A regional home-care authority lends equipment to older residents who live alone. Many can no longer carry a tray, medicines or laundry from room to room. The authority wants a small robot that finds a castered shelf, takes it to the person and puts it back. It takes spoken orders and finds its own way among furniture.

The shelves are already bought. They roll on their own casters and have a round socket underneath, with an infrared-reflecting mark in its middle. The charging docks come under another lot.

Robots are returned, cleaned and lent again. The authority's own staff must be able to change the battery with hand tools, and one carer must be able to lift the robot. The homes are dry, with hard floors, low rugs, hair, door thresholds and sometimes stairs. People will tread on it. This is a middle-priced product, bought by open tender.

| Need | Target or limit |
|---|---|
| Volume | 3,000 a year |
| Laden shelf | 20 kg |
| Top speed, no shelf | 0.8 m/s |
| Shelf underside and socket mouth | 120 mm above the floor |
| Socket | 61.5 mm bore, 10 mm deep |
| Clear width between shelf legs | 300 mm |
| Length | 450 mm at most |
| Turning on the spot, no shelf | within a 600 mm circle |
| Mass | 12 kg at most |
| Threshold, no shelf | 5 mm |
| Sideways blow through the socket | 200 N |
| A foot on top | 700 N |
| Stairs | stops before its wheels reach the edge, with a laden shelf |
| Running time at full power | 1.5 h |
| Dock | 32 V DC, 2.8 A, two sprung contacts 135 mm apart, pressing upward |
| Safety | ISO 13482, with a stop worked by hand |

## Design

**Tow it, don't lift it**

The shelf sets the first choice. Lifting 20 kg takes 196 N, and all of it would go through my wheels. The shelf already rolls, so I only have to pull it. With a rolling coefficient of 0.03 and 0.5 m/s² of acceleration, shelf and robot together (30 kg) need 30 × (0.5 + 0.29) = 24 N. So I drive under the shelf, raise a pin into its socket and tow.

Everything must pass under 120 mm. I put the deck at 97 and the lowered pin's top at 115. A stroke of 12 brings the pin to 127, which is 7 into the socket.

The pin stands exactly over the axle of two independently driven wheels. The robot can then turn under a standing shelf without dragging it. With the pin 100 mm behind the axle, a quarter turn would shift the shelf by 141 mm.

The body is 240 wide and 387 long, with corners of R46. The nose corner's centre lies 204 from the axle's middle, so the swept radius is 204 + 46 = 250.

**Wheels that keep their grip**

Two casters, front and rear, steady the body. If the drive wheels were rigid as well, a caster on a threshold would lift them off the floor. So each wheel sits on an arm that pivots 96 ahead of the axle. The tyre can drop 8.4 and rise 3.3. The wheel spring gives 0.85 N/mm × 18 mm = 15 N. By its lever of 134 to 96 this is 21 N at the tyre, and the arm's own weight brings it to about 30 N. Two tyres at a grip of 0.6 pull 36 N, against the 24 N needed.

Each wheel needs 12 N × 0.045 m = 0.54 N m. I choose a 24 V brushless motor of 22 W and 0.05 N m. Two spur stages, 12:56 and 12:50, give 19.4 to 1. At 90% efficiency that is 0.87 N m rated and 1.92 peak. At 0.8 m/s the wheel turns at 170 rpm and the motor at 3,300, below its 4,200. A single stage from a 12-tooth pinion would need a gear 187 mm across.

A motor on the axle line would reach to 6 mm from the centre, where the pin's drive stands. So the motors lie across the body, 58 ahead of the axle.

At peak the final teeth carry 1.92 / 0.025 = 77 N, between a sintered gear and a C45 pinion of module 1. The first gear carries 23 N, about 13 MPa at its roots against some 25 in fatigue, so acetal will do, and it runs quieter. The wheel shaft runs in two 608 bearings 29 apart, with the tyre only 10.5 outside the outer one. Case and lid are die-cast zinc: seats and bosses come in one shot, and most of the weight rides on the driven tyre. The tyre is TPU, moulded over a zinc hub.

**The pin and its guide**

A motor and screw would also raise the pin, but would leave it up after a power failure. I use a push solenoid with two return springs. Springs and weight ask 8.4 N at the start and 12.2 N at the end of the stroke; the solenoid pushes 20 N at 40 W and then holds at 2 W. Its plunger only touches a flat web, so it takes no side load.

The blow of 200 N does. The raised pin still runs 49 deep in an acetal guide. With the force at the pin's very top, 83 above its foot, the guide's mouth takes 200 × 83 / 49 = 339 N. The overturning moment on the frame is 200 × 97 = 19.4 N m. Over 62.5 mm, from flange edge to far screws, this is 155 N in each of two M4 screws. Two slotted optical switches report up and down, so the robot never tows on a half-raised pin.

**A frame for a foot**

The lowered pin stands on a rubber ring on the frame, so a foot there loads the frame directly. The tyres hang on soft springs, so the casters take the foot's 700 N. In their worst positions these stand 145 ahead and 122 behind: 700 × 145 × 122 / 267 = 46 N m. The frame's waist is 100 wide less a 22 hole. In 5 mm steel that gives 143 MPa, against 235 for S235. In 4 mm it would be 223, too near yield. So the frame is one laser-cut, folded and zinc-plated pan of 5 mm, and its side walls carry fan, speaker and shell.

The other brackets are 2 mm sheet, cut and bent, which needs no dies at 3,000 a year. The two pivot forks have thick lugs and a cross bore; they are pressed and sintered.

Shell, deck and tray are injection moulded in PC-ABS with walls of 2.5. The shell's sides lean 1.2 degrees for draft. Its grilles, nose opening and rear window need four slides, which the volume will bear.

**Seeing out from under a shelf**

A bought lidar is 35 tall. On the deck it would end at 132 and hit the shelf, so it sinks through the deck, 159 ahead of the pin, and scans at 101.5. A dark polycarbonate wall that passes infrared carries its cap, so no posts stand in the scan. The pin still hides at least 22 degrees astern.

A depth sensor and a camera look out of the nose, and a second camera looks out of the tail. A sensor under the pin's window reads the shelf's mark. Four microphones under the deck's corners hear the spoken orders. Two drop sensors in the front corners look at the floor 111 to each side, outside the tyres, and 122 ahead of the front caster's contact. Two more in the rear corners look 118 to each side and at least 52 behind the rear caster's contact. The four spots enclose all the wheels, so a straight edge meets a spot first.

**Power, leads and assembly**

The pack is 25.2 V and 6 Ah, 151 Wh. The dock feeds two nickel-plated bronze contacts under the tail. The power board lies above the motors and carries the receiver of a wireless hand stop, and the main board lies under the lidar with a heat sink on its module. Motor leads have slack at the arms. The rear drop sensors' leads lie over the battery's and the dock's, under the deck's ribs. Deck leads are pinched in slotted ribs, and a collar keeps them off the lidar's turret.

Everything builds on the pan: forks and front caster, wheel arms, pin unit, battery, boards and lidar. The tray comes from below, the shell from above and the deck last. To change the battery, staff undo six deck screws from below, unplug the deck and lift off the shell by its four screws. Then they undo two screws of the rear camera's carrier, which stands over the strap's feet, one of a lead clip and four of the strap. The drop sensor's lead that lies over the battery's is laid aside.

**Check against the brief**

- Volume: met; each process above suits 3,000 a year.
- Laden shelf, 20 kg: met on paper, 0.54 N m needed and 0.87 rated at each wheel, 24 N against 36 N of grip. Astern the tyres slip at an estimated 27 N, so the margin there is thin. That is to be tested, as are low rugs, where 36 N tows 30 kg steadily only up to a coefficient of 0.12.
- Speed: met, 0.8 m/s.
- Under the shelf: met, 115 high and 240 wide.
- Socket: 7 mm of engagement. The play is 1.4 on the diameter and the pin's edge is rounded by only 0.5, so the robot must stop within 0.7 mm or nudge the shelf. Beyond about 1.2 the pin can't enter at all. Its rim needs a wider bevel, and docking is then to be tested.
- Length and turning: met, 387 and a 500 circle.
- Mass: met, 10 kg.
- Threshold: to be tested. From standstill the front caster, with about 30 N on it, needs 33 N to climb 5 mm, and the tyres grip with 36. Astern they slip at 27, so it can't back that caster over: missed there. Larger caster wheels, or less weight on the front one, are needed.
- Blow of 200 N: the screws hold, at 155 N each where an M4 bears over 2 kN; the guide's mouth, only 2.5 thick, is to be tested.
- Foot of 700 N: missed. The pan holds, but the casters are not shown to. They are rated at 15 kg and would see up to 410 N with the foot on the pin. A foot on the lidar, 34 ahead of the front caster's contact, tips the nose to the floor. One on a rear corner tips the tail, and one to the side drives a wheel arm onto its upper stop, which isn't shown to bear it. A narrow heel may also crack the pin's window. That is to be tested, and I expect the casters or their 2 mm brackets to be the limit. These and the arms' stops must be made strong enough for a whole foot, which may cost height. Skids under the pan's nose and tail, just clear of a 5 mm threshold, must catch it as it tips, though they may snag on rugs and the rear ones must miss the dock.
- Stairs: met in part. A braking shelf leaves the tyres an estimated 48 N. At a grip of 0.4 the robot stops from 0.3 m/s in about 76 mm, within the 122. Faster towing is allowed only over floor that the depth sensor has seen. Without a shelf, braking from 0.8 m/s takes 0.8² / (2 × 1.92) = 167 mm, beyond the 122, so above 0.6 m/s the same rule must bind the empty robot. It doesn't yet. With the front sensors alone, turning and reversing would rely on the map. With the rear ones, reversing is held to 0.2 m/s. Braking at 0.4 × 48 / 30 = 0.64 m/s² takes 0.2² / (2 × 0.64) = 31 mm, and 4 more pass before it begins: 35, within the 52. Turning on the spot is held to 2 rad/s. The nearest straight edge that no spot has seen lies 115 from the axle's middle, and a front spot crosses it 65 + 24 - 38 = 51 degrees before the front caster. The tyres' 19 N at 0.1 m brake about 0.2 kg m² in 12 degrees, and 2 more pass first. But a stairwell's corner that points between the two front or the two rear spots is seen too late: missed there. More drop sensors across nose and tail must close that gap; where they fit round the casters has to be worked out.
- Running time: met on paper, 151 Wh / 70 W = 2.2 h.
- Dock: met, contacts 135 apart and a charger for 32 V.
- Hand tools: met, but a new battery takes seventeen screws and the shell must come off.
- ISO 13482: to be tested, and staying stopped is missed. The deck button cuts motor power and brakes through a latch of its own, while the pin stays up and keeps the shelf coupled. Under a shelf the button is hard to reach, and a spoken stop is no substitute. So the resident carries a wireless hand stop on the same latch, which also trips when its signal is lost. Its reach through a home's walls is to be tested. There is no mechanical brake. Each motor needs a brake that closes without power, and room for it has to be found. Until then the shorted windings slow a roll but hold nothing at rest. Even with brakes, the tyres slip astern at 27 N under a push from behind, so a stopped shelf still rolls away when leaned on. A card in the box can warn residents but doesn't cure that. The shelf's own casters need brakes, which the authority must be asked for.
- Hair and cleaning: to be tested. A lip on each hub shields its bearing from hair; the casters have none.
- Spoken orders and finding its way: to be tested; the software isn't in the model yet.
- Cost: not costed; parts and tools must be priced before the tender.

The model that follows was drawn without the changes asked for above. It can't be released to homes until all of them are built in and tested, since most guard against a fall or a robot that won't stay stopped.

design.py (build123d, millimetres) builds the pieces and their assembly, and ends with product, the parts list, where each made piece names the folder of its shop programs. Its other words: bodies: what moves as one, the first standing still; joins: how the copies of a body hold; joints: a tree, each at 0 in the pose drawn; holds_by: the pair that keeps a setting, or hand, or load; stops: copies that meet at the end of a range; couples: gears, screws, belts and cables; followers: pushed along until they touch; rolls: how it runs on the floor; springs: their two ends; cables: drawn only; order: each copy with the way it comes from, and how far; show: about six seconds of the product at work; along: threaded on before the wire is fixed; bends: pressed aside as the other moves; yearly: how many are made in a year; spec: the ratings, loads, sizes and flows of such a product; drives: what moves each axis; tools: tool points with their payload. Part 1 of 4:

FILE: design.py
"""Origin on the floor between the drive wheels; the nose points to -y, the robot's left to +x."""

from functools import cache
from math import acos, atan2, cos, degrees, dist, hypot, pi, radians, sin, tan

from build123d import *


# Body
WIDTH, NOSE_Y, TAIL_Y, CORNER_R = 240, -236, 151, 46
DECK_Z, SKIRT_Z, REAR_SKIRT_Z = 97, 19.5, 29
STEP_Y = (49, 55)  # the skirt rises here, behind the wheels
NOSE_LEAN, SIDE_DRAFT = 15, 1.2
WALL, SHOULDER_R, SKIRT_R, SEAM = 2.5, 3, 1.8, 0.3
COVE_R = 0.9  # the inside corners of thin mouldings
SHUT_OFF = 4  # the edges of a moulding's windows lean by this, where cavity and core shut on each other
DECK_INSET = 3.4
DECK_UNDER = DECK_Z - WALL
LEDGE_INSET, LEDGE_Z = 6.5, 92.3  # the deck lies on this ledge
DECK_HALF = WIDTH / 2 - (DECK_Z - SKIRT_Z) * tan(radians(SIDE_DRAFT)) - DECK_INSET
GATE_TAB_Y, GATE_TAB_W, GATE_TAB_Z, GATE_NOTCH_Z = -53, 20, 92.5, 95.2  # the deck's gate lies on a tab under its left edge, free in a notch of the ledge
GRILLE_Y, GRILLE_Z, GRILLE_COUNT, GRILLE_PITCH, GRILLE_D = -111.3, 57.4, (23, 12), 5, 2.6
MESH_T = 0.3
EAR_Z, EAR_W = 90, (13, 30)  # underside of the shell's four screw ears, their width at the screw and at the wall
SHELL_POSTS = [(s * 99, y) for y in (-88, 70) for s in (1, -1)]
SHELL_RIBS_Y, SHELL_RIBS_X = (-30, 30, 95), (-45, 45)
TOWERS = [(s * x, y) for x, y in ((86, -190), (99, -64), (86, 108)) for s in (1, -1)]
TOWER_Z = 80  # where the tray's towers meet the deck's bosses

# Nose recess
RECESS_W, RECESS_Z, RECESS_R, RECESS_BLEND = 154, (39.5, 86.5), 8, 1.5
CREASE_Y, CREASE_Z, CREASE_W, CREASE_R = -210.5, 56.8, 141, 4
BROW_LEAN, SILL_LEAN, CHEEK_FLARE = 13.5, 45, 20
BEZEL_T = 2
PANE_T, PANE_H, PANE_DOWN = 1, 20.7, 13  # PANE_DOWN: from the crease to the panes' middle
MID_PANE_W, SIDE_PANE_W, PANE_BAR, PANE_PLAY = 35.3, 32.7, 1.5, 0.5
SIDE_PANE_X = (MID_PANE_W + SIDE_PANE_W) / 2 + PANE_BAR
CAMERA_Z, CAMERA_GLASS_D, LAMP_X, LAMP_D, WINDOW_BEVEL = 73.7, 19, -29, 10.5, 0.7
CAMERA_UP = (CAMERA_Z - CREASE_Z) / cos(radians(BROW_LEAN))
REAR_GLASS_D = 14
PIPE_D, PIPE_L = 5, 14.5  # the lamp's lens reaches back to its LED as a light pipe
LAMP_Z = CAMERA_Z + (PANE_T + PIPE_L) * sin(radians(BROW_LEAN))
HOOD_HALF, HOOD_Z, HOOD_Y, HOOD_T, HOOD_ROOT_R = 10, (62, 84), -201.5, 1.8, 0.6  # shades the camera from the lamp
EYE_Z, DEPTH_BOX = 48.7, (44, -210, 35, 53.5)  # the depth sensor's level axes; its half width, face, bottom and top

# Deck fittings
PIN_D, PIN_TOP, PIN_STROKE, PIN_HOLE_D = 60, 115, 12, 62.5
PIN_WELL_D, PIN_CAP_D, PIN_DOT_X = 53, 49.5, 4
LIDAR_Y, CAP_D, CAP_Z, LIDAR_BASE_D = -159, 90, (105.5, 114), 92
RING_R = (40, 42.4)
SLOT_R, SLOT_T, CAP_BOND = 42.5, 1.7, 0.12  # the dark wall in the lidar's slot, and the bond line round its top
BASE_SCREWS, BASE_BOSS_D = [(39 * cos(radians(a)), 39 * sin(radians(a))) for a in (60, 180, 300)], 5  # their bosses end below the scan plane
RING_SCREWS = [(36.5 * cos(radians(a)), 36.5 * sin(radians(a))) for a in (30, 150, 270)]
RING_LEDS, RING_BOARD_Z, RING_BOARD_D = 12, 107.8, (66.5, 84.4)  # the board is a ring, so that nothing but the cap lies over the turret
RING_T, RING_TAB_R, RING_TAB_Z, CAP_T = 1.5, 41, 110.4, 3.5
RING_CABLE_Y, RING_PLUG = 39, (6.5, 3.6)  # the ring's lead crosses the scan plane dead astern, in the docking pin's shadow; its plug passes this slot
RING_PLUG_Y = SLOT_R - SLOT_T - 0.6 - RING_PLUG[1] / 2
WELL_Z, WELL_FLOOR, TURRET_HOLE_D = 92, 2, 66  # the deck's well under the lidar base
GUARD_Z, GUARD_T, GUARD_OPEN_Y = 83, 2.2, -191.5  # a collar under the well keeps leads off the turret; ahead, the front carrier closes it
PROP_D, PROP_Z = 7, 75.6  # under a foot, the well comes down on the lidar's four standoffs
BUTTON_AT, BUTTON_D, BUTTON_TOP = (67, -185), 15, DECK_Z - 0.6
BUTTON_BOARD_Z, BUTTON_SCREWS = 86.5, [(0, 24), (0, -13)]
SWITCH_H, BUTTON_TRAVEL = 4.7, 1  # a long-stroke tact switch, 5 high, fitted 0.3 into its stroke of 1.3
MICS = [(102, -185, 0), (-102, -185, 0), (100, 128, 90), (-100, 128, -90)]  # x, y, turn of the board
MIC_D = 1.2
MIC_BOARD_Z, MIC_SCREW_Y, MIC_BOARD, GASKET = 89.5, 8.5, (9, 22), (9, 1, 3)
MIC_PEG_Y, PEG_D, PEG_PLAY = 14, 2, 0.15  # a pair of pegs keeps a part with one screw from turning
FORK_X, FORK_Y, FORK_Z, PINCH = 79, (20, -30, -75), 86.5, 0.15  # forks that pinch the rear microphones' leads
LANE_Z, COMB_X, COMB_Z, LONG_RIB_X, CROSS_RIB_Y = 92.9, (-38, 0, 38), 90.3, 76, -118  # leads cross the deck behind the lidar, pinched in slots of ribs and combs
LANES = {"front right": (2, -98.5, 52, -83), "rear right": (2, -95, 55.5, None), "right antenna": (1.2, -91.8, 85, -90)}  # thickness, y, and x where each passes the left and the right cross rib
HARNESS_D, HARNESS_Y, ANTENNA_LEAD_X = 3, -106, 90  # the deck's harness passes the left long rib here, the left antenna's lead the cross rib
SIDE_COMB_Y, SIDE_LANES = -143, {"ring": (1.5, 40.5), "front right": (2, 43.7), "rear right": (2, 47.1)}  # thickness and x of the leads between the collar and the deck board

# Lower tray
TRAY_Z, REAR_TRAY_Z, TRAY_RIM_Z, TRAY_STEP_Y = 10, 17, 31, 50
TRAY_HALF, TRAY_Y, TRAY_R = 116, (-230, 147), 44
TRAY_SCREWS = [(s * x, y) for x, y in ((57, -180), (24, -61), (46, 92)) for s in (1, -1)]
TRAY_HOLE_D = 3.8  # these screws' holes allow for the scatter of shrinkage over the tray's length
TRAY_COVE_R, ROOT_R = 1.5, 1  # its inside corners, and the roots of its towers and wells
WHEEL_HOLE, CASE_HOLE = (89, 112, -46, 44), (50, 86, -32, 38)  # x0, x1, y0, y1
WELL_X, WELL_Y, WELL_TOP, WELL_T = (87.5, 112.5), (-49, 50.5), 90, 2.6  # the walls round each tyre
WELL_SLOT, CURTAIN_Z = (-43, 19, 19), 70  # y0, y1 and floor of the slot for the gear case's bosses; a rib of the deck closes its top
CLIFF_R, CLIFF_TURN, CLIFF_LEAN = 31, 33, 60  # a drop sensor stands in each corner: how far from the corner's centre, how far turned outward, its beam from plumb
CLIFF_SIZE, CLIFF_EYE, CLIFF_SCREW_Y, CLIFF_EAR, CLIFF_WINDOW = (16, 10, 12), 8.5, 9, (4, 5.2), 18.4
CLIFFS = [Pos(s * (TRAY_HALF - TRAY_R), TRAY_Y[0] + TRAY_R) * Rot(0, 0, s * CLIFF_TURN) * Pos(0, -CLIFF_R) for s in (1, -1)]
CLIFFS += [Pos(s * (TRAY_HALF - TRAY_R), TRAY_Y[1] - TRAY_R, REAR_TRAY_Z - TRAY_Z) * Rot(0, 0, 180 - s * CLIFF_TURN) * Pos(0, -CLIFF_R) for s in (1, -1)]  # the rear ones stand on the higher floor
CONTACTS = [(67.5, 110), (-67.5, 110)]
CONTACT_W, CONTACT_L, CONTACT_T, CONTACT_Z, CONTACT_SCREW_Y = 12, 18, 0.5, (16, 25), 14
TAB_W, TAB_L, TAB_Z, TAB_ROOT, RECEPTACLE = 4.8, 6.5, 22, -21.8, (7.4, 19, 4)  # a blade tab 4.8 x 0.5 to IEC 61210 carries the current; the screws only hold the contact
TAB_GRIP = 0.04  # by this the tab spreads the receptacle's spring jaws
FENCE, FENCE_T = (7, -23, 19), 1.5  # a wall parts each contact from the pan: half width, front and rear inside it
DOCK_LEAD_Y, DOCK_FORKS, DOCK_RISE_Y = 60, (-58, 0, 52), 92  # the minus lead crosses the tray in forks; both leads rise through the pan's open right corner

# Drive wheels
WHEEL_D, TRACK, TYRE_W, LUGS, LUG_DEPTH, LUG_GAP = 90, 200, 18, 18, 3, 6.5
AXLE_Z = WHEEL_D / 2
TREAD_PHASE = 5
RIM_D, RIM_RIB, RIM_TAPER, HUB_WEB, HUB_RIM = 76, (2, 3), 0.15, 3.5, 3.2

# Frame: a folded steel pan, two sintered forks and brackets of sheet steel
FLOOR_Z, FLOOR_T, FLOOR_BEND_R = 30, 5, 5
FLOOR_UNDER, FLOOR_Y, FLOOR_R = FLOOR_Z - FLOOR_T, (-214, 139), 2.5
SIDE_X, SIDE_Y = 107, ((-176, -108), (54, 99))  # the inner face of its side walls, and where the front and the rear one are folded up
LEDGE_X, LEDGES_Y, SIDE_TOP, RELIEF_Z, ARCH_Z = 89, ((-100, -76), (65, 99)), 86, 77, 41  # each wall ends in a ledge for an ear of the shell; the front one reaches back over the fork
NOSE_HALF, NECK_HALF, NECK_Y, WAIST_HALF, WAIST_Y, WHEEL_BAY_X = 76, 35, (-103.5, -86), 50, 42, 83
TAIL_HALF, TAIL_NOTCH, CASTER_SLOT_W, PLUNGER_HOLE_D = 57, (90, 84), 40, 22  # the rear corners are open, for the contacts and their leads: to this x, from this y
PAN_WELL_D, EDGE_BREAK = 57, 0.4  # a hand reaches the pan round the casters, so the lower edge of their wells is chamfered
TOOLING_HOLES, TOOLING_D = [(0, -70), (0, 64)], 6.6  # the pan is screwed down by these while it is drilled
SHEET, BEND_R = 2, 2
FOOT_Z = FLOOR_Z + SHEET
CASTERS, CASTER_Z, CASTER_WELL_D, CASTER_SCREW = (-135, 112), 42, 56, 15
CASTER_D, CASTER_W, TRAIL = 30, 14, 10
BRIDGE_HALF, BRIDGE_W, BRIDGE_SCREWS = 25, 38, [(0, 38), (0, -38)]
BATTERY_Y, BATTERY_Z, BATTERY_SIZE, BATTERY_PLAY = 89, 47.5, (138, 68, 40), 0.8
BATTERY_POSTS = [(s * x, y) for x, y in ((38, 73), (35, 114)) for s in (1, -1)]
CLAMP_W, CLAMP_SCREWS = 44, [(s * x, y) for x, y in ((12, -45), (36, 45)) for s in (1, -1)]
CLAMP_FORK = (60, 84, 50, 60)  # the strap's rear leg straddles the caster: width inside and outside, height inside and outside
LEAD_X, LEAD_CLIP_Y, LEAD_CLIP_REACH = 83, 60, 7  # the battery's and the dock's leads run here, each through a clip
FOAM_SIZE, FOAM_X, FOAM_PRESSED = (20, 56, 5), 56, 3.5
FRONT_FACE_Y, REAR_FACE_Y = -196, 136  # the faces that carry the cameras
FRONT_SCREWS, REAR_SCREWS = [(49, -206), (-49, -206)], [(50, 126), (-50, 126)]
CAMERA_SCREWS, LAMP_SCREWS, DEPTH_SCREWS = [(-9, 9), (9, -9)], [(7, 0), (-7, 0)], [(30, 44), (-30, 44)]
VENT_Y, VENT_Z, VENT_D, VENT_PITCH = -140, 63, 36, 32  # fan and speaker are screwed to the front walls

# Wheel arms. An arm's own x (u) runs from the axle to the motor, its z out along the axle; its y (v) is up on the right arm, and the left arm is its mirror image.
ARM_X, ARM_TILT, ARM_DROP, ARM_RISE = 72, 8, 5, 2  # the tyre drops 8.4 and rises 3.3, to 1.2 under the deck
PIVOT_AT = (92, -35)  # 96 ahead of the axle and 23 above the ground: so low that the tyre's pull hardly jacks the body
FIRST_M, FIRST_TEETH, FINAL_M, FINAL_TEETH, SHIFT, BACKLASH = 0.8, (12, 56), 1, (12, 50), 0.35, 0.08
LAY_U = FINAL_M * sum(FINAL_TEETH) / 2
MOTOR_U = LAY_U + FIRST_M * sum(FIRST_TEETH) / 2
RATIO = FIRST_TEETH[1] / FIRST_TEETH[0] * FINAL_TEETH[1] / FINAL_TEETH[0]
ROOMS = [((0, 0), 27.3), ((45, -66), -42), (PIVOT_AT, 6.5), ((MOTOR_U, 0), 18.5), ((LAY_U, 0), 24.3)]  # centres and radii round the inside of the case; a negative radius is hollow
CASE_WALL, CASE_FLOOR, CASE_Z, LID_Z = 2.5, 3, 13, -14
CASE_SCREWS = [(-24, 20.5), (-24, -20.5), (73, 17.5), (57.5, -30)]
DOWELS, DOWEL_D = [(-31, 0), (84.7, -27.4)], 3  # m6 pins in the lid's H7 holes, drawn at their nominal size
DOWEL_DEPTH, DOWEL_VENT_D, DOWEL_PLAY = 6, 2.5, 0.03  # they stop on a shoulder in the lid, and slide in the case
AXLE_BEARING, LAY_BEARING = (8, 22, 7, 12.5), (5, 13, 4, 7.6)  # 608 and 695: bore, outside, width, inner ring
AXLE_SEATS, LAY_SEATS = (-15, 14), (-11.5, 10)  # where each bearing begins
SEAT_PLAY, JOURNAL_PRESS, GEAR_PRESS = 0.01, 0.005, 0.05  # the outer rings slide (H7); the inner rings (k5) and the first gear on its knurl are tight
END_FLOAT = 0.15  # the lid's seats are deeper by this, so that its screws never load the balls
FIRST_Z, PINION_Z, FINAL_Z, MOTOR_PINION_Z = (-6.8, -0.8), (-0.8, 9), (0, 8), (-7.5, 0)
KNURL_D, GEAR_SEAT_D, COLLAR_D, GEAR_FLAT, HUB_FLAT, SHAFT_END = 7, 10, 12, 4.2, 2.8, 31.7
MOTOR_D, MOTOR_L, MOTOR_PILOT_D, MOTOR_SHAFT_D, MOTOR_FLAT = 36, 52, 16, 4, 1.5
PINION_BORE = (MOTOR_SHAFT_D + 0.04, MOTOR_FLAT + 0.02)  # the flat drives; retaining compound fills the play
MOTOR_SCREWS = [(13 * cos(radians(a)), 13 * sin(radians(a))) for a in (0, 120, 240)]
PIVOT_D, BUSH_D, BUSH_L = 6, 8, 8  # the bush is sold oversize for an H7 hole, and drawn as it sits
PIVOT_Y = -PIVOT_AT[0] * cos(radians(ARM_TILT)) + PIVOT_AT[1] * sin(radians(ARM_TILT))
PIVOT_Z = AXLE_Z + PIVOT_AT[0] * sin(radians(ARM_TILT)) + PIVOT_AT[1] * cos(radians(ARM_TILT))
FORK_MIDDLE, FORK_W, FORK_LUGS = ARM_X + (CASE_Z + LID_Z) / 2, CASE_Z - LID_Z + 2.7, (40.5, 102.5)  # each arm's fork; FORK_LUGS: x of its lugs' far faces
PIVOT_FORK_Y, PIVOT_FORK_Z, FORK_SCREWS = (-126, -88), 15, [(10, -119), (-10, -119)]  # its foot is screwed under the pan; its lugs butt on the pan's edge, which sets the toe
LEVER_X = ARM_X + LID_Z - SHEET / 2
SPRING_Y, SPRING_Z, SPRING_D, SPRING_WIRE = 38.5, (58, 88), 14, 1.1
BUFFER_D, BUFFER_H, BUFFER_GAP = 10, 10, 2  # a rubber buffer inside the spring takes the lever before its upper stop does
STOP_Y, TIP_Z, TOWER_W, TOWER_SCREWS = 48.5, 52, 38, [(10, 59), (-10, 59)]
LIFT_SWITCH_AT = (14, 41.5)  # its screw, from the lever and from the floor; the lever drops before its eye

# Docking unit. The plunger only pushes on the pin's flat web, so the shelf's pull goes through the guide alone.
CUSHION = (61.6, 2, 54)  # the lowered pin's skirt stands on this ring, and so on the frame
PIN_Z, PIN_DRAFT, PIN_WEB_Z, PIN_WALL, PIN_PLAY = FLOOR_Z + CUSHION[1], 0.5, (98, 100.5), 3, 0.25
PIN_COVE_R = (1.5, 1.3)  # inside corners under the web and on it; the upper one centres the window
PIN_OVERRUN = 0.5  # the plunger seats before the pin's keys meet the ends of their slots
KEY_W, KEY_H = 3, 8
GUIDE_TOP, GUIDE_FLANGE, GUIDE_SCREWS = 93, (79, 71, 3.5), [(s * 31, t * 27) for s in (1, -1) for t in (1, -1)]
GUSSET_X, GUSSET_Y, GUSSET_T, GUSSET_H = 25, (20.4, 35), 2.2, 26  # one beside each screw
SOLENOID_D, SOLENOID_Z, SOLENOID_SCREWS = 38, (FLOOR_Z, 86), [(0, 23), (0, -23)]
PLUNGER_D, PLUNGER_Z, ROD_D, ROD_GAP = 16, (18, 65), 6, 1  # at rest the rod stands clear of the pin
PLUNGER_STROKE = PIN_STROKE + ROD_GAP
RETURN_X, RETURN_D, RETURN_WIRE, RETURN_Z = 38, 8, 0.6, (PIN_Z + KEY_H, 76)
SPRING_SEAT_D, SPRING_WELL_D = 8.2, 10.4  # the pin's gate lies on one seat; its scar runs free in the guide's well
SHELF_BOARD_Z, SHELF_SCREWS, PIN_CABLE_X = 105.5, [(0, 9), (0, -9)], -19.5
NOTCH_Y, NOTCH_W, NOTCH_Z = -15, 9, 40  # skirt and guide are lowered over the two leads
VANE_Y, VANE_X, VANE_T, VANE_Z = 14, 40, 2, 45  # VANE_Z is its top
VANE_SLOT_W = 8  # the foot of its slot in the guide, which narrows upward to a play of 1 on each side
EYE_MARGIN, SLOT_SWITCH_H, SLOT_SWITCH_SCREWS = 0.7, 6, [(46.3, 3), (46.3, -3)]
SLOT_SWITCH_Z = {1: VANE_Z + PIN_STROKE - EYE_MARGIN - SLOT_SWITCH_H / 2, -1: VANE_Z + EYE_MARGIN - SLOT_SWITCH_H / 2}  # the left beam is cut in the last 0.7 of the stroke, the right one is free in the first 0.7

# Boards. A socket is (x, y, the way its mouth faces); None faces up.
BOARD_T, THIN_BOARD_T = 1.6, 1
POWER_Z, POWER_BOX, POWER_NOTCH = 80, (-70, 70, -108, -24), (30, -38)
POWER_POSTS = [(s * 46, y) for y in (-33, -104) for s in (1, -1)]
RECEIVER_AT, RECEIVER_SIZE = (0, -66), (26, 16, 3)  # the wireless hand stop's receiver, on the power board
LEAD_Z = POWER_Z + BOARD_T + 2.5  # the middle of the power board's sockets
POWER_SOCKETS = {
    "battery": (70, -52, 0), "dock": (-70, -52, 180), "solenoid": (58, -24, 90), "pin up": (36, -24, 90), "pin down": (-57, -24, 90), "shelf sensor": (-36, -24, 90),
    "left lift": (70, -37, 0), "right lift": (-70, -37, 180), "left drop": (70, -86, 0), "right drop": (-70, -86, 180),
    "left tail drop": (70, -69, 0), "right tail drop": (-70, -69, 180),
    "left motor": (10, -108, 270), "right motor": (-10, -108, 270), "left encoder": (28, -108, 270), "right encoder": (-28, -108, 270), "link": (-60, -108, 270),
}
MAIN_Z, MAIN_BOX, MAIN_CORNER, MAIN_NOTCH = 50, (-80, 95, -190, -107.5), 16, (78, -181.5)
LIDAR_POSTS = [(s * 34, LIDAR_Y + t * 26) for s in (1, -1) for t in (1, -1)]
MAIN_POSTS = [(-74, -142), (90, -112.5)]
MAIN_SOCKETS = {
    "link": (-60, -125, None), "lidar": (-46, -159, None), "speaker": (-72, -162, None), "fan": (20, -120, None), "lamp": (-50, -183, None),
    "deck": (60, -112, None), "rear camera": (14, -141.5, 180), "front camera": (14, -156.5, 180), "depth sensor": (14, -171.5, 180),
    "left antenna": (67, -184, None), "right antenna": (51, -184, None),
}
MODULE_AT, MODULE_SIZE, PAD_SIZE, PAD_T, PAD_PRESSED = (66, -145), (40, 36, 2.6), (36, 32), 1.5, 1.2
SINK_SIZE, SINK_BASE, SINK_FINS, FIN_T, SINK_SCREW_Y = (44, 56, 26), 3, 8, 1.6, 24.5
LIDAR_Z, TURRET_Z, TURRET_D, SCAN_Z = MAIN_Z + BOARD_T + 20, (88.5, 106.5), 62, 101.5
DECK_BOARD_BOX = (-15, 13, -18, 45)  # about the button
DECK_SOCKETS = {"main": (-5.5, 45, 90), "rear left": (7.5, 45, 90), "front left": (13, 33, 0), "rear right": (-15, 33, 180), "front right": (-15, 22, 180), "ring": (-15, 10, 180)}
LAMP_BOARD_BOX, LAMP_SOCKET_Y, SHELF_BOARD_BOX = (-10.5, 10.5, -20, 5), -15, (-13, 9, -12.5, 12.5)
ANTENNAS, ANTENNA_SIZE = [(92, -142), (-92, -142)], (10, 36, 0.3)

# Fastener holes
M2_CLEAR, M3_CLEAR, M4_CLEAR = 2.4, 3.4, 4.5
PILOT_17, PILOT_22, PILOT_29 = 1.35, 1.75, 2.3  # for 1.7, 2.2 and 2.9 thread-forming screws
CLINCH_D = 4.2  # for an M3 self-clinching nut
TAP_DRILL = {2: 1.6, 3: 2.5, 4: 3.3}

ADD, CUT, KEEP = Mode.ADD, Mode.SUBTRACT, Mode.INTERSECT
ON_BASE = (Align.CENTER, Align.CENTER, Align.MIN)


def slope(angle):
    return tan(radians(angle))


def polar(r, angle):
    return r * cos(radians(angle)), r * sin(radians(angle))


def block(x0, x1, y0, y1, z0, z1):
    return Solid.make_box(abs(x1 - x0), abs(y1 - y0), abs(z1 - z0), Plane((min(x0, x1), min(y0, y1), min(z0, z1))))


def peg(at, d, z0, z1, draft=0.0):
    """A round boss or hole that is d across at z0 and narrows by its draft toward z1."""
    plane, high = Plane((*at, z0), x_dir=(1, 0, 0), z_dir=(0, 0, z1 - z0)), abs(z1 - z0)
    return Solid.make_cone(d / 2, d / 2 - high * slope(draft), high, plane) if draft else Solid.make_cylinder(d / 2, high, plane)


def pad(x0, x1, y0, y1, r, z):
    """A rectangle with round corners, level at height z."""
    with BuildSketch(Plane.XY.offset(z)) as outline:
        with Locations(((x0 + x1) / 2, (y0 + y1) / 2)):
            RectangleRounded(abs(x1 - x0), abs(y1 - y0), r)
    return outline.sketch


def through(*sections):
    """A solid ruled through level outlines."""
    return Solid.make_loft([s.face().outer_wire() for s in sections], ruled=True)


def rib(a, b, t, z0, z1, draft=0.6):
    """A rib from a to b, t thick at its root z0."""
    along, less = Vector(b) - Vector(a), abs(z1 - z0) * slope(draft)
    side, along = Vector(-along.Y, along.X).normalized(), along.normalized()
    ring = lambda z, d: Wire.make_polygon([Vector(*p, z) + along * (e * d) + side * (s * (t / 2 - d)) for p, e, s in ((a, 1, 1), (a, 1, -1), (b, -1, -1), (b, -1, 1))])
    return Solid.make_loft([ring(z0, 0), ring(z1, less)], ruled=True)


def turned(points):
    """The solid that an outline of (radius, z) sweeps about Z."""
    return Solid.revolve(Face(Wire.make_polygon([(r, 0, z) for r, z in points])), 360, Axis.Z)


def circles(builder, z):
    """The round edges at height z, from the smallest to the largest."""
    return builder.edges().filter_by(GeomType.CIRCLE).filter_by_position(Axis.Z, z - 0.01, z + 0.01).sort_by(SortBy.RADIUS)


def across(points, half):
    """A side outline of (y, z), drawn out to both sides."""
    return Solid.extrude(Face(Wire.make_polygon([(-half, y, z) for y, z in points])), (2 * half, 0, 0))


# ---------------------------------------------------------------- covers

def nose_y(z, inset=0.0):
    return NOSE_Y + (z - SKIRT_Z) * slope(NOSE_LEAN) + inset / cos(radians(NOSE_LEAN))


def lean(z):
    return (z - SKIRT_Z) * slope(SIDE_DRAFT)


@cache
def hull(inset, z0, z1):
    """The body's outer form between two heights, drawn in by inset: four leaning faces with round corners."""
    def corners(z):
        half, back = WIDTH / 2 - lean(z) - inset, TAIL_Y - lean(z) - inset
        return [(-half, nose_y(z, inset), z), (half, nose_y(z, inset), z), (half, back, z), (-half, back, z)]

    low, high = corners(z0), corners(z1)
    sides = [(low[k - 1], low[k], high[k], high[k - 1]) for k in range(4)]
    with BuildPart() as form:
        add(Solid(Shell([Face(Wire.make_polygon(p)) for p in (low, high, *sides)])).fix())
        fillet([e for e in form.edges() if z0 + 0.1 < e.center().Z < z1 - 0.1], CORNER_R - inset)
    return form.part


def level(inset, z0, z1):
    """An upright prism on the outline of the body's top."""
    top = hull(inset, SKIRT_Z, DECK_Z).faces().sort_by(Axis.Z)[-1]
    return Solid.extrude(Pos(0, 0, z0 - DECK_Z) * top, (0, 0, z1 - z0))


def under_skirt(rise=0.0):
    """All that lies below the skirt's stepped edge."""
    with BuildPart() as below:
        with BuildSketch(Plane.YZ) as side:
            Polygon((-300, -40), (220, -40), (220, REAR_SKIRT_Z + rise), (STEP_Y[1] - rise / 2, REAR_SKIRT_Z + rise), (STEP_Y[0] - rise / 2, SKIRT_Z + rise), (-300, SKIRT_Z + rise), align=None)
            fillet([v for v in side.vertices() if abs(v.X - STEP_Y[0]) < 10], 5)
        extrude(amount=WIDTH, both=True)
    return below.part


def flank(side, inset=0.0):
    """The plane of one side wall at the grille's middle, facing out."""
    return Plane((side * (WIDTH / 2 - lean(GRILLE_Z) - inset), GRILLE_Y, GRILLE_Z), x_dir=(0, side, 0), z_dir=(side, 0, slope(SIDE_DRAFT)))


TAIL = Plane((0, TAIL_Y - lean(CAMERA_Z), CAMERA_Z), x_dir=(-1, 0, 0), z_dir=(0, 1, slope(SIDE_DRAFT)))
BROW = Plane((0, CREASE_Y, CREASE_Z), x_dir=(1, 0, 0), z_dir=(0, -1, -slope(BROW_LEAN)))  # the recess's overhanging face
SILL = Plane((0, CREASE_Y, CREASE_Z), x_dir=(1, 0, 0), z_dir=(0, -1, slope(SILL_LEAN)))  # its lower face


def gate_notch():
    """The room in the shell's ledge for the deck's gate tab."""
    wall = WIDTH / 2 - lean(LEDGE_Z) - WALL
    return rib((wall - LEDGE_INSET, GATE_TAB_Y), (wall, GATE_TAB_Y), GATE_TAB_W + 3, LEDGE_Z - 1, GATE_NOTCH_Z, SHUT_OFF)


@cache
def shell_wall():
    """The shell as cavity and core form it, before the slides open it."""
    with BuildPart() as wall:
        add(hull(0, SKIRT_Z - 5, DECK_Z))
        fillet(wall.edges().group_by(Axis.Z)[-1], SHOULDER_R)
        add(under_skirt(), mode=CUT)
        fillet([e for f in wall.faces() if 40 < f.center().Z < 80 for e in f.edges() if e.center().Z < REAR_SKIRT_Z + 0.1], SKIRT_R)
        add(hull(WALL, SKIRT_Z - 8, LEDGE_Z), mode=CUT)
        add(level(LEDGE_INSET, LEDGE_Z - 1, DECK_Z), mode=CUT)
        add(level(DECK_INSET - SEAM, DECK_UNDER, DECK_Z + 1), mode=CUT)
        add([peg((x, y), MIC_BOARD[0] + 1.6, LEDGE_Z - 1, DECK_UNDER + 1) for x, y, _ in MICS[2:]], mode=CUT)
        add(gate_notch(), mode=CUT)
        inner = WIDTH / 2 - lean(LEDGE_Z) - WALL
        for x, y in SHELL_POSTS:
            with BuildSketch(Plane.XY.offset(EAR_Z)):
                with Locations(Location((x, y), -90 * x / abs(x))):
                    Circle(EAR_W[0] / 2)
                    Polygon((-EAR_W[0] / 2, 0), (EAR_W[0] / 2, 0), *((s * EAR_W[1] / 2, inner + 0.5 - abs(x)) for s in (1, -1)), align=None)
                    Circle(M3_CLEAR / 2, mode=CUT)
            extrude(amount=WALL)
        add([rib((s * (inner + 2), y), (s * (inner - 3), y), 1.5, LEDGE_Z + 0.5, 60, 0.5) for y in SHELL_RIBS_Y for s in (1, -1)])
        back = TAIL_Y - lean(LEDGE_Z) - WALL
        add([rib((x, back + 2), (x, back - 3), 1.5, LEDGE_Z + 0.5, 60, 0.5) for x in SHELL_RIBS_X])
    return wall.part


def make_shell():
    with BuildPart() as shell:
        add(shell_wall())
        with BuildSketch(Plane.XZ.offset(-NOSE_Y + 2)):
            with Locations((0, sum(RECESS_Z) / 2)):
                RectangleRounded(RECESS_W, RECESS_Z[1] - RECESS_Z[0], RECESS_R)
        extrude(amount=-28, mode=CUT)
        fillet([e for e in shell.edges(Select.LAST) if e.center().Y < nose_y(e.center().Z, WALL / 2) and RECESS_Z[0] - 1 < e.center().Z < RECESS_Z[1] + 1], RECESS_BLEND)
        with BuildSketch(TAIL):  # rear camera window
            Circle(REAR_GLASS_D / 2 + 0.15)
        extrude(amount=-1.1, mode=CUT)
        with BuildSketch(Plane.XZ.offset(-TAIL_Y)):
            with Locations((0, CAMERA_Z)):
                Circle(REAR_GLASS_D / 2 - 2)
        extrude(amount=6, mode=CUT)
        with BuildSketch(Plane.YZ.offset(WIDTH / 2 + 1), Plane.YZ.offset(-WIDTH / 2 + 5)):
            with Locations((GRILLE_Y, GRILLE_Z)), GridLocations(GRILLE_PITCH, GRILLE_PITCH, *GRILLE_COUNT):
                Circle(GRILLE_D / 2)
        extrude(amount=-6, mode=CUT)
    return shell.part


MESH_SIZE = (GRILLE_COUNT[0] * GRILLE_PITCH + 2, GRILLE_COUNT[1] * GRILLE_PITCH + 4)


def make_grille_mesh():
    with BuildPart() as mesh:
        with BuildSketch():
            RectangleRounded(*MESH_SIZE, 2)
        extrude(amount=MESH_T)
    return mesh.part


def by_mic(mic, aside=0.0, along=MIC_SCREW_Y):
    """A place beside a microphone's board; that of its screw, if none is given."""
    x, y, turn = mic
    return tuple(Vector(x, y) + Vector(aside, along).rotate(Axis.Z, turn))[:2]


def lead_slot(a, b, d, low, top):
    """A slot from a to b that pinches a lead of d, open below."""
    return rib(a, b, d - PINCH + 0.08, low - 0.5, top, 0.55)


def deck_ribs():
    """The ribs and combs under the deck, slotted for the leads."""
    root, rib_z = DECK_UNDER + 0.2, DECK_UNDER - 3
    lanes_y, side_x = [lane[1] for lane in LANES.values()], [x for _, x in SIDE_LANES.values()]
    passes = [(d, x) for d, _, *ends in LANES.values() for x in ends if x] + [(HARNESS_D, BUTTON_AT[0] + DECK_SOCKETS["main"][0]), (LANES["right antenna"][0], ANTENNA_LEAD_X)]
    with BuildPart() as ribs:
        add([rib((s * LONG_RIB_X, -130), (s * LONG_RIB_X, 120), 1.4, root, rib_z) for s in (1, -1)])
        add([rib((s * 29, y), (s * 107, y), 1.4, root, rib_z) for y in (BATTERY_Y, 120) for s in (1, -1)] + [rib((-107, 45), (107, 45), 1.4, root, rib_z)])
        add([rib((s * 36, 0), (s * 84, 0), 1.4, root, rib_z) for s in (1, -1)])
        add([rib((s * 33, CROSS_RIB_Y), (s * 107, CROSS_RIB_Y), 1.4, root, rib_z) for s in (1, -1)])
        add([rib((s * 30, 45), (s * 30, 136), 1.4, root, rib_z) for s in (1, -1)])
        add([rib((x, min(lanes_y) - 3), (x, max(lanes_y) + 3), 1.4, root, COMB_Z) for x in COMB_X])
        add(rib((min(side_x) - 2.3, SIDE_COMB_Y), (max(side_x) + 2.6, SIDE_COMB_Y), 1.6, root, FORK_Z - 0.5))
        for d, y, left, right in LANES.values():
            add(lead_slot((right or COMB_X[0] - 3, y), (left, y), d, COMB_Z, DECK_UNDER), mode=CUT)
        add([lead_slot((x, CROSS_RIB_Y - 2), (x, CROSS_RIB_Y + 2), d, rib_z, DECK_UNDER) for d, x in passes], mode=CUT)
        add(lead_slot((LONG_RIB_X - 2, HARNESS_Y), (LONG_RIB_X + 2, HARNESS_Y), HARNESS_D, rib_z, DECK_UNDER), mode=CUT)
        add([lead_slot((x, SIDE_COMB_Y - 2), (x, SIDE_COMB_Y + 2), d, FORK_Z - 0.5, WELL_Z - WELL_FLOOR) for d, x in SIDE_LANES.values()], mode=CUT)
    return ribs.part


def lidar_guard():
    """The collar round the turret, with a flared mouth, and the four props."""
    r, root = TURRET_HOLE_D / 2, WELL_Z - WELL_FLOOR
    with BuildPart() as guard:
        add(Pos(0, LIDAR_Y) * turned([(r, root), (r + GUARD_T, root), (r + GUARD_T - 0.1, GUARD_Z), (r + 1, GUARD_Z), (r + 0.2, GUARD_Z + 1.5)]))
        add(rib((0, GUARD_OPEN_Y - 10), (0, GUARD_OPEN_Y), 24, GUARD_Z - 1, root + 1, 2), mode=CUT)
        for x, y in LIDAR_POSTS:
            way = Vector(x, y - LIDAR_Y).normalized()
            add([peg((x, y), PROP_D, root, PROP_Z, 0.6), rib(tuple(Vector(0, LIDAR_Y) + way * (r + 1.5))[:2], (x, y), 1.6, root, GUARD_Z + 1)])
        add([peg(at, 3, PROP_Z, root, 0.6) for at in LIDAR_POSTS], mode=CUT)
    return guard.part


def make_deck():
    prop_z, bx, by = POWER_Z + BOARD_T + 2, *BUTTON_AT
    with BuildPart() as deck:
        add(level(DECK_INSET, DECK_UNDER, DECK_Z))
        fillet(deck.edges().group_by(Axis.Z)[-1], 0.4)
        # Ribs, bosses and the lidar well underneath
        root = DECK_UNDER + 0.2
        add(deck_ribs())
        add(block(DECK_HALF - WALL, DECK_HALF, GATE_TAB_Y - GATE_TAB_W / 2, GATE_TAB_Y + GATE_TAB_W / 2, GATE_TAB_Z, DECK_UNDER))
        add([rib((s * WELL_X[0], WELL_SLOT[0] + 1.5), (s * WELL_X[0], WELL_SLOT[1] - 1.5), 1.6, root, CURTAIN_Z, 0.55) for s in (1, -1)])
        add(peg((0, LIDAR_Y), LIDAR_BASE_D + 5, root, WELL_Z - WELL_FLOOR, 2))
        add([peg(at, 7, root, TOWER_Z, 1) for at in TOWERS])
        add([peg((x, y), 5.4, root, MIC_BOARD_Z + 0.7, 1) for x, y, _ in MICS])
        add([peg(by_mic(m), 4.6, root, MIC_BOARD_Z, 1) for m in MICS])
        add([peg(by_mic(m, s * (MIC_BOARD[0] / 2 + PEG_PLAY + PEG_D / 2), MIC_PEG_Y), PEG_D, root, MIC_BOARD_Z - THIN_BOARD_T, 0.6) for m in MICS for s in (1, -1)])
        add([peg((bx + x, by + y), 4.8, root, BUTTON_BOARD_Z, 1) for x, y in BUTTON_SCREWS])
        add([rib((x, y - 3), (x, y + 3), 1.4, root, FORK_Z) for y in FORK_Y for x in (s * FORK_X + t * (2 - PINCH + 1.4) / 2 for s in (1, -1) for t in (1, -1))])
        add([peg(at, 6, root, prop_z, 0.6) for at in POWER_POSTS])  # under a foot, the deck comes down on the power board's standoffs
        add([peg(at, 2.6, prop_z, DECK_UNDER, 0.6) for at in POWER_POSTS], mode=CUT)
        add(peg((0, LIDAR_Y), LIDAR_BASE_D + 1, DECK_Z, WELL_Z, 2), mode=CUT)
        add([peg(at, PILOT_29 + 0.1, TOWER_Z, DECK_UNDER, 0.55) for at in TOWERS], mode=CUT)
        add([peg(by_mic(m), PILOT_22, MIC_BOARD_Z, DECK_UNDER + 1.1, 0.6) for m in MICS], mode=CUT)
        add([peg((bx + x, by + y), PILOT_22, BUTTON_BOARD_Z, DECK_UNDER) for x, y in BUTTON_SCREWS], mode=CUT)
        with BuildSketch(Plane.XY.offset(DECK_Z)):
            Circle(PIN_HOLE_D / 2)
            with Locations(BUTTON_AT):
                Circle(BUTTON_D / 2 + SEAM)
            with Locations([m[:2] for m in MICS]):
                Circle(MIC_D / 2)
            with Locations((0, LIDAR_Y)):
                Circle(TURRET_HOLE_D / 2)
                with Locations(BASE_SCREWS):
                    Circle(M2_CLEAR / 2)
                with Locations((0, RING_PLUG_Y)):
                    RectangleRounded(*RING_PLUG, 0.8)
        extrude(amount=-10, mode=CUT)
        add(lidar_guard())
    return deck.part


def recess(grow=0.0):
    """The V-shaped hollow of the nose, grown by a wall."""
    brow, sill = BROW.offset(-grow), SILL.offset(-grow)
    cheeks = [Plane((s * CREASE_W / 2, CREASE_Y, CREASE_Z), z_dir=(-s, -slope(CHEEK_FLARE), slope(CHEEK_FLARE) * slope(NOSE_LEAN))).offset(-grow) for s in (1, -1)]
    with BuildPart() as hollow:
        add(block(-150, 150, NOSE_Y - 10, CREASE_Y + 10, 0, 300))
        for face in (brow, sill, *cheeks):
            split(bisect_by=face)
        fillet([e for e in hollow.edges() if e.center().Y > NOSE_Y - 9.9], CREASE_R + grow)
    return hollow.part


def behind_nose(inset):
    """All that lies more than inset behind the nose's face."""
    return across([(nose_y(-20, inset), -20), (-150, -20), (-150, 150), (nose_y(150, inset), 150)], 150)


PANES = [(0, MID_PANE_W), (SIDE_PANE_X, SIDE_PANE_W), (-SIDE_PANE_X, SIDE_PANE_W)]


def make_bezel():
    with BuildPart() as bezel:
        with BuildSketch(Plane.XZ.offset(-NOSE_Y + 2)) as rim:
            with Locations((0, sum(RECESS_Z) / 2 - 0.5)):
                RectangleRounded(RECESS_W + 8, RECESS_Z[1] - RECESS_Z[0] + 7, RECESS_R + 3)
        extrude(amount=-40)
        add(behind_nose(WALL + BEZEL_T) - recess(BEZEL_T), mode=CUT)
        fillet(next(f for f in bezel.faces() if f.inner_wires()).inner_wires()[0].edges(), COVE_R)  # behind the flange
        with BuildSketch(Plane.XZ.offset(-CREASE_Y + 7)) as hood:  # the camera's hood, open below so that it comes down over the lens
            with Locations((0, HOOD_Z[0])):
                Rectangle(2 * HOOD_HALF + HOOD_T, HOOD_Z[1] - HOOD_Z[0] + HOOD_T / 2, align=(Align.CENTER, Align.MIN))
                Rectangle(2 * HOOD_HALF - HOOD_T, HOOD_Z[1] - HOOD_Z[0] - HOOD_T / 2, align=(Align.CENTER, Align.MIN), mode=CUT)
            fillet(hood.vertices().group_by(Axis.Y)[-2], COVE_R)
            fillet(hood.vertices().group_by(Axis.Y)[-1], COVE_R + HOOD_T)
        extrude(amount=HOOD_Y - CREASE_Y + 7, dir=(0, 1, 0), taper=0.6)
        fillet(bezel.edges(Select.NEW), HOOD_ROOT_R)
        add(hull(WALL, SKIRT_Z, LEDGE_Z), mode=KEEP)
        add(recess(), mode=CUT)
        for x, w in PANES:  # seats and apertures of the depth window
            with BuildSketch(SILL.offset(-PANE_T), mode=Mode.PRIVATE) as seat:
                with Locations((x, -PANE_DOWN)):
                    RectangleRounded(w + PANE_PLAY, PANE_H + PANE_PLAY, 1.1)
            extrude(seat.sketch, amount=2, mode=CUT)
            extrude(seat.sketch, amount=3, dir=(0, -1, 0), mode=CUT)
            with BuildSketch(SILL, mode=Mode.PRIVATE) as aperture:
                with Locations((x, -PANE_DOWN + 1.5)):
                    RectangleRounded(w - 4, PANE_H - 6, 1)
            extrude(aperture.sketch, amount=4, dir=(0, 1, 0), mode=CUT)
        for x, d, bore in ((0, CAMERA_GLASS_D, CAMERA_GLASS_D - 5), (LAMP_X, LAMP_D, LAMP_D - 3)):
            with BuildSketch(BROW.offset(-PANE_T), mode=Mode.PRIVATE) as seat:
                with Locations((x, CAMERA_UP)):
                    Circle(d / 2 + 0.1)
            extrude(seat.sketch, amount=2, mode=CUT)
            extrude(seat.sketch, amount=3, dir=(0, -1, 0), mode=CUT)
            add(BROW.location * peg((x, CAMERA_UP), d + 2 * WINDOW_BEVEL + 0.2, 0, -WINDOW_BEVEL - 0.1, 45), mode=CUT)  # a bevelled rim round each window
            with BuildSketch(BROW, mode=Mode.PRIVATE) as aperture:
                with Locations((x, CAMERA_UP)):
                    Circle(bore / 2)
            extrude(aperture.sketch, amount=4, dir=(0, 1, 0), mode=CUT)
    return bezel.part


def pane(width):
    with BuildPart() as window:
        with BuildSketch():
            RectangleRounded(width, PANE_H, 1)
        extrude(amount=PANE_T)
    return window.part


def make_middle_pane():
    return pane(MID_PANE_W)


def make_side_pane():
    return pane(SIDE_PANE_W)


def disc(d, t, bore=0.0):
    with BuildPart() as plate:
        with BuildSketch():
            Circle(d / 2)
            if bore:
                Circle(bore / 2, mode=CUT)
        extrude(amount=t)
    return plate.part


def make_lamp_lens():
    with BuildPart() as lens:
        add(peg((0, 0), LAMP_D, 0, PANE_T))
        add(peg((0, 0), PIPE_D, 0, -PIPE_L, 1.5))
        fillet(lens.edges().group_by(Axis.Z)[-1], 0.4)
    return lens.part


def make_lidar_base():
    """The flush ring and the dark wall of the lidar's slot. The wall passes infrared and alone carries the cap, so no post stands in the scan plane."""
    r, floor = LIDAR_BASE_D / 2, WELL_Z + 2
    with BuildPart() as base:
        add(turned([(TURRET_HOLE_D / 2, WELL_Z), (r - 0.2, WELL_Z), (r, DECK_Z), (r - 2, DECK_Z), (r - 2.3, floor), (TURRET_HOLE_D / 2, floor)]))
        fillet(base.edges().group_by(Axis.Z)[-1], 0.4)
        add(turned([(SLOT_R - SLOT_T, floor), (SLOT_R, floor), (SLOT_R - 0.15, RING_BOARD_Z), (SLOT_R - SLOT_T + 0.15, RING_BOARD_Z)]))
        fillet(circles(base, floor)[-2:], 0.55)  # the groove round the wall has a round bottom
        fillet(circles(base, floor)[1], COVE_R)
        add([peg(at, BASE_BOSS_D, floor, DECK_Z + 0.5, 1) for at in BASE_SCREWS])
        add([peg(at, PILOT_22 + 0.05, WELL_Z, DECK_Z + 0.5, 0.55) for at in BASE_SCREWS], mode=CUT)
        with BuildSketch(Plane.XY.offset(floor)):
            with Locations((0, RING_PLUG_Y)):
                RectangleRounded(*RING_PLUG, 0.8)
        extrude(amount=2, both=True, mode=CUT)
    return base.part


def make_lidar_cap():
    """Its skirt is bonded round the top of the dark wall. It is thick enough to take a foot without coming down on the turret."""
    r, (low, top), bore = CAP_D / 2, CAP_Z, SLOT_R - 0.1 + CAP_BOND
    under = top - CAP_T
    with BuildPart() as cap:
        add(turned([(0, top), (r - 0.2, top), (r, low), (bore + 0.4, low), (bore, low + 0.4), (bore - 0.05, under), (0, under)]))
        fillet(cap.edges().group_by(Axis.Z)[-1], 1.8)
        add(turned([(RING_R[0] - 0.1, top - RING_T), (RING_R[1] + 0.1, top - RING_T), (RING_R[1] + 0.1, top + 1), (RING_R[0] - 0.1, top + 1)]), mode=CUT)
        add([peg(at, 4, under + 0.2, RING_BOARD_Z + 1, 1) for at in RING_SCREWS])
        add([rib(polar(RING_R[0] - 2.2, a), polar(r - 1.2, a), 1.8, under + 0.2, RING_BOARD_Z + 1) for a in range(0, 360, 360 // RING_LEDS)])  # stand on the board, over the wall
        add([peg(at, PILOT_17, RING_BOARD_Z + 1, top - 1.1, 0.6) for at in RING_SCREWS], mode=CUT)
        with BuildSketch(Plane.XY.offset(under)):  # the ring's light tabs pass here
            with PolarLocations(RING_TAB_R, RING_LEDS, start_angle=15):
                Rectangle(2, 4.4)
        extrude(amount=CAP_T - 1, mode=CUT)
    return cap.part


def make_light_ring():
    with BuildPart() as ring:
        with BuildSketch(Plane.XY.offset(CAP_Z[1])):
            Circle(RING_R[1])
            Circle(RING_R[0], mode=CUT)
        extrude(amount=-RING_T)
        with BuildSketch(Plane.XY.offset(CAP_Z[1] - RING_T)):  # one tab over each LED
            with PolarLocations(RING_TAB_R, RING_LEDS, start_angle=15):
                Rectangle(1.6, 4)
        extrude(amount=RING_TAB_Z - CAP_Z[1] + RING_T)
    return ring.part


def make_button():
    r, stem = BUTTON_D / 2, BUTTON_BOARD_Z + SWITCH_H
    with BuildPart() as button:
        add(turned([(0, BUTTON_TOP), (r, BUTTON_TOP), (r, DECK_UNDER), (r + 1.5, DECK_UNDER), (r + 1.5, DECK_UNDER - 1.2), (r - 1.4, DECK_UNDER - 1.2), (r - 1.5, BUTTON_TOP - 1.6), (1.5, BUTTON_TOP - 1.6), (1.4, stem), (0, stem)]))
        fillet(button.edges().group_by(Axis.Z)[-1], 0.4)
    return button.part


def tray_body(inset, top, reach=60, cove=0.0):
    """The tray's outer shape, or with inset the room in it: deep in front, shallow under the tail. cove rounds its corners."""
    def ring(z, less, nose_less):
        return pad(less - TRAY_HALF, TRAY_HALF - less, TRAY_Y[0] + nose_less, TRAY_Y[1] - less, TRAY_R - less, z)

    def tub(floor, knee, nose):
        tuck, corner = 0.4, inset * slope(22.5)
        form = through(ring(floor + inset, knee - floor + tuck + corner, nose + corner), ring(knee + corner, tuck + inset, tuck + inset), ring(top, inset, inset))
        return form.fillet(cove, [e for e in form.edges().filter_by(Plane.XY) if e.center().Z < top - 1]) if cove else form

    with BuildPart() as body:
        add(tub(TRAY_Z, SKIRT_Z, 10))
        ramp = TRAY_STEP_Y - inset * 1.4
        add(across([(ramp - 5, TRAY_Z - 1), (ramp + 5, REAR_TRAY_Z + inset * 0.4), (ramp + 5, reach), (200, reach), (200, 0), (ramp - 5, 0)], 150), mode=CUT)
        add(tub(REAR_TRAY_Z, REAR_TRAY_Z + 9, 10) & block(-150, 150, 0, 200, 0, reach))
        if cove:
            fillet([e for e in body.edges().filter_by(Axis.X) if abs(e.center().Y - ramp) < 6 and e.center().Z < REAR_TRAY_Z + inset / 2], cove)
    return body.part


def make_tyre():
    r, half, seat, key = WHEEL_D / 2, TYRE_W / 2, RIM_D / 2, RIM_RIB[1] / 2
    with BuildPart() as tyre:
        with BuildSketch(Plane.XZ) as section:
            Polygon((seat - RIM_TAPER, -half), (r, -half), (r, half), (seat - RIM_TAPER, half), (seat, key), (seat + RIM_RIB[0], key), (seat + RIM_RIB[0], -key), (seat, -key), align=None)
            fillet(section.vertices().group_by(Axis.X)[-1], 2)
        revolve(axis=Axis.Z)
        for side, phase in ((1, 0), (-1, 180 / LUGS)):  # two staggered rows of lugs
            with BuildSketch(Plane.XY.offset(side * 1.5)):
                with PolarLocations(r, LUGS, start_angle=phase + TREAD_PHASE):
                    RectangleRounded(2 * LUG_DEPTH, LUG_GAP, 1)
            extrude(amount=side * half, mode=CUT)
    return tyre.part


def tray_floor(y):
    return TRAY_Z if y < TRAY_STEP_Y else REAR_TRAY_Z


def tower(at, inset=0.0):
    """One of the tray's screw towers, or with inset the room in it."""
    return peg(at, 14 - 1.6 * inset, tray_floor(at[1]) + (-1 if inset else 1), TOWER_Z - inset, 1)


def screw_cup(at, inset=0.0):
    return peg(at, 12 - 1.6 * inset, tray_floor(at[1]) + (-1 if inset else 1), FLOOR_UNDER - inset, 1.5)

def wheel_well(side):
    """Three walls that part a tyre from the boards and leads; the shell is the fourth."""
    (inner, outer), (front, rear), (y0, y1, low) = WELL_X, WELL_Y, WELL_SLOT
    taper = (WELL_TOP - TRAY_Z) * slope(0.55)
    ring = lambda out, z: pad(side * (inner - out), side * (WIDTH + out), front - out, rear + out, WELL_T + out, z)
    with BuildPart() as well:
        add(through(ring(WELL_T / 2, TRAY_Z), ring(WELL_T / 2 - taper, WELL_TOP)))
        add(through(ring(-WELL_T / 2, TRAY_Z), ring(taper - WELL_T / 2, WELL_TOP)), mode=CUT)
        extrude(ring(2 * WELL_T, TRAY_Z), amount=WALL)  # the floor, into which the walls blend
        fillet(well.edges(Select.NEW).filter_by_position(Axis.Z, TRAY_Z + 1, TRAY_RIM_Z), ROOT_R)
        split(bisect_by=Plane((side * outer, 0, TRAY_Z), z_dir=(-side, 0, -slope(0.55))))
        add(across([(y0 + 0.5, low), (y1 - 0.5, low), (y1 + 0.3, WELL_TOP), (y0 - 0.3, WELL_TOP)], WIDTH), mode=CUT)
        add(tray_body(WALL / 2, WELL_TOP + 1, WELL_TOP + 1), mode=KEEP)
    return well.part


def cliff_windows():
    """Open below and ahead, under the skirt's edge."""
    return [place * rib((0, 0), (0, -16), CLIFF_WINDOW, TRAY_Z - 1, SKIRT_Z + 2, SHUT_OFF) for place in CLIFFS]


def contact_fence():
    """The wall round one contact, up past the pan, with a gap for the tab's receptacle."""
    (half, front, rear), floor = FENCE, REAR_TRAY_Z + WALL
    with BuildPart() as fence:
        extrude(pad(-half - FENCE_T, half + FENCE_T, front - FENCE_T, rear + FENCE_T, 2.3, floor - 0.2), amount=TRAY_RIM_Z - floor + 0.2, taper=0.6)
        extrude(pad(-half - 0.12, half + 0.12, front - 0.12, rear + 0.12, 0.9, TRAY_RIM_Z), amount=floor - 0.2 - TRAY_RIM_Z, taper=0.6, mode=CUT)
        add(rib((0, front - 3), (0, front + 1), RECEPTACLE[0] + 1.4, TRAY_RIM_Z + 1, floor - 1, 1), mode=CUT)
    return fence.part


def make_tray():
    """The recessed lower body. All but its edge is."""
    floor, rear_floor = TRAY_Z + WALL, REAR_TRAY_Z + WALL
    ears = [(x, y + s * CONTACT_SCREW_Y) for x, y in CONTACTS for s in (1, -1)]
    with BuildPart() as tray:
        add(tray_body(0, TRAY_RIM_Z))
        add(tray_body(WALL, TRAY_RIM_Z + 0.1, cove=TRAY_COVE_R), mode=CUT)
        add([tower(at) for at in TOWERS] + [screw_cup(at) for at in TRAY_SCREWS])
        fillet(tray.edges(Select.NEW), ROOT_R)
        add([wheel_well(s) for s in (1, -1)])
        add([place * peg((0, CLIFF_SCREW_Y), 5, floor - 0.2, floor + CLIFF_EAR[0], 1) for place in CLIFFS])
        add([place * peg((s * (CLIFF_SIZE[0] / 2 + PEG_PLAY + PEG_D / 2), 2), PEG_D, floor - 0.2, floor + 4, 1) for place in CLIFFS for s in (1, -1)])
        add([peg(at, 6.4, rear_floor - 0.2, CONTACT_Z[1], 1) for at in ears])
        with Locations(CONTACTS):
            add(contact_fence())
        add([rib((x - 3, y), (x + 3, y), 1.4, rear_floor - 0.2, TAB_Z + 1.5) for x in DOCK_FORKS for y in (DOCK_LEAD_Y + s * (2 - PINCH + 1.4) / 2 for s in (1, -1))])
        add([tower(at, WALL) for at in TOWERS] + [screw_cup(at, WALL) for at in TRAY_SCREWS] + cliff_windows(), mode=CUT)
        add([place * peg((0, CLIFF_SCREW_Y), PILOT_22, floor + CLIFF_EAR[0], TRAY_Z) for place in CLIFFS], mode=CUT)
        add([peg(at, PILOT_29, CONTACT_Z[1], rear_floor - 1.1) for at in ears], mode=CUT)
        with BuildSketch():
            with Locations(TOWERS):
                Circle(M3_CLEAR / 2)
            with Locations(TRAY_SCREWS):
                Circle(TRAY_HOLE_D / 2)
            with Locations([(0, y) for y in CASTERS]):
                Circle(CASTER_WELL_D / 2)
            with Locations(CONTACTS):
                RectangleRounded(CONTACT_W + 0.8, CONTACT_L + 0.8, 0.5)
            for side in (1, -1):
                for x0, x1, y0, y1 in (WHEEL_HOLE, CASE_HOLE):
                    with Locations((side * (x0 + x1) / 2, (y0 + y1) / 2)):
                        RectangleRounded(x1 - x0, y1 - y0, 5)
        extrude(amount=TOWER_Z + 1, mode=CUT)
    return tray.part


# ---------------------------------------------------------------- frame

LEAD_POSTS = [(s * (LEAD_X + LEAD_CLIP_REACH), LEAD_CLIP_Y) for s in (1, -1)]
VENT_HOLES = [(s * VENT_PITCH / 2, t * VENT_PITCH / 2) for s in (1, -1) for t in (1, -1)]
FORK_PLACES = [(s * FORK_MIDDLE + x, y) for s in (1, -1) for x, y in FORK_SCREWS]
FOLD_X, FOLD_Z = SIDE_X - FLOOR_BEND_R, (FLOOR_Z + FLOOR_BEND_R, EAR_Z - FLOOR_T - FLOOR_BEND_R)  # where the pan's bends begin


def floor_threads():
    """The pan's tapped holes, all through, as (thread, mouth, way)."""
    m3 = BATTERY_POSTS + POWER_POSTS[:2] + LIDAR_POSTS + MAIN_POSTS + SOLENOID_SCREWS + FRONT_SCREWS + REAR_SCREWS + LEAD_POSTS + TRAY_SCREWS + [(x, BATTERY_Y + y) for x, y in CLAMP_SCREWS]
    m4 = GUIDE_SCREWS + [(x, CASTERS[0] + y) for x, y in BRIDGE_SCREWS] + [(s * LEVER_X + x, y) for x, y in TOWER_SCREWS for s in (1, -1)]
    plumb = [(3, (*at, FLOOR_Z)) for at in m3] + [(4, (*at, FLOOR_Z)) for at in m4] + [(3, (*at, EAR_Z)) for at in SHELL_POSTS]
    return [(*hole, (0, 0, -1)) for hole in plumb] + [(3, (s * (SIDE_X + FLOOR_T), VENT_Y + y, VENT_Z + z), (-s, 0, 0)) for s in (1, -1) for y, z in VENT_HOLES]
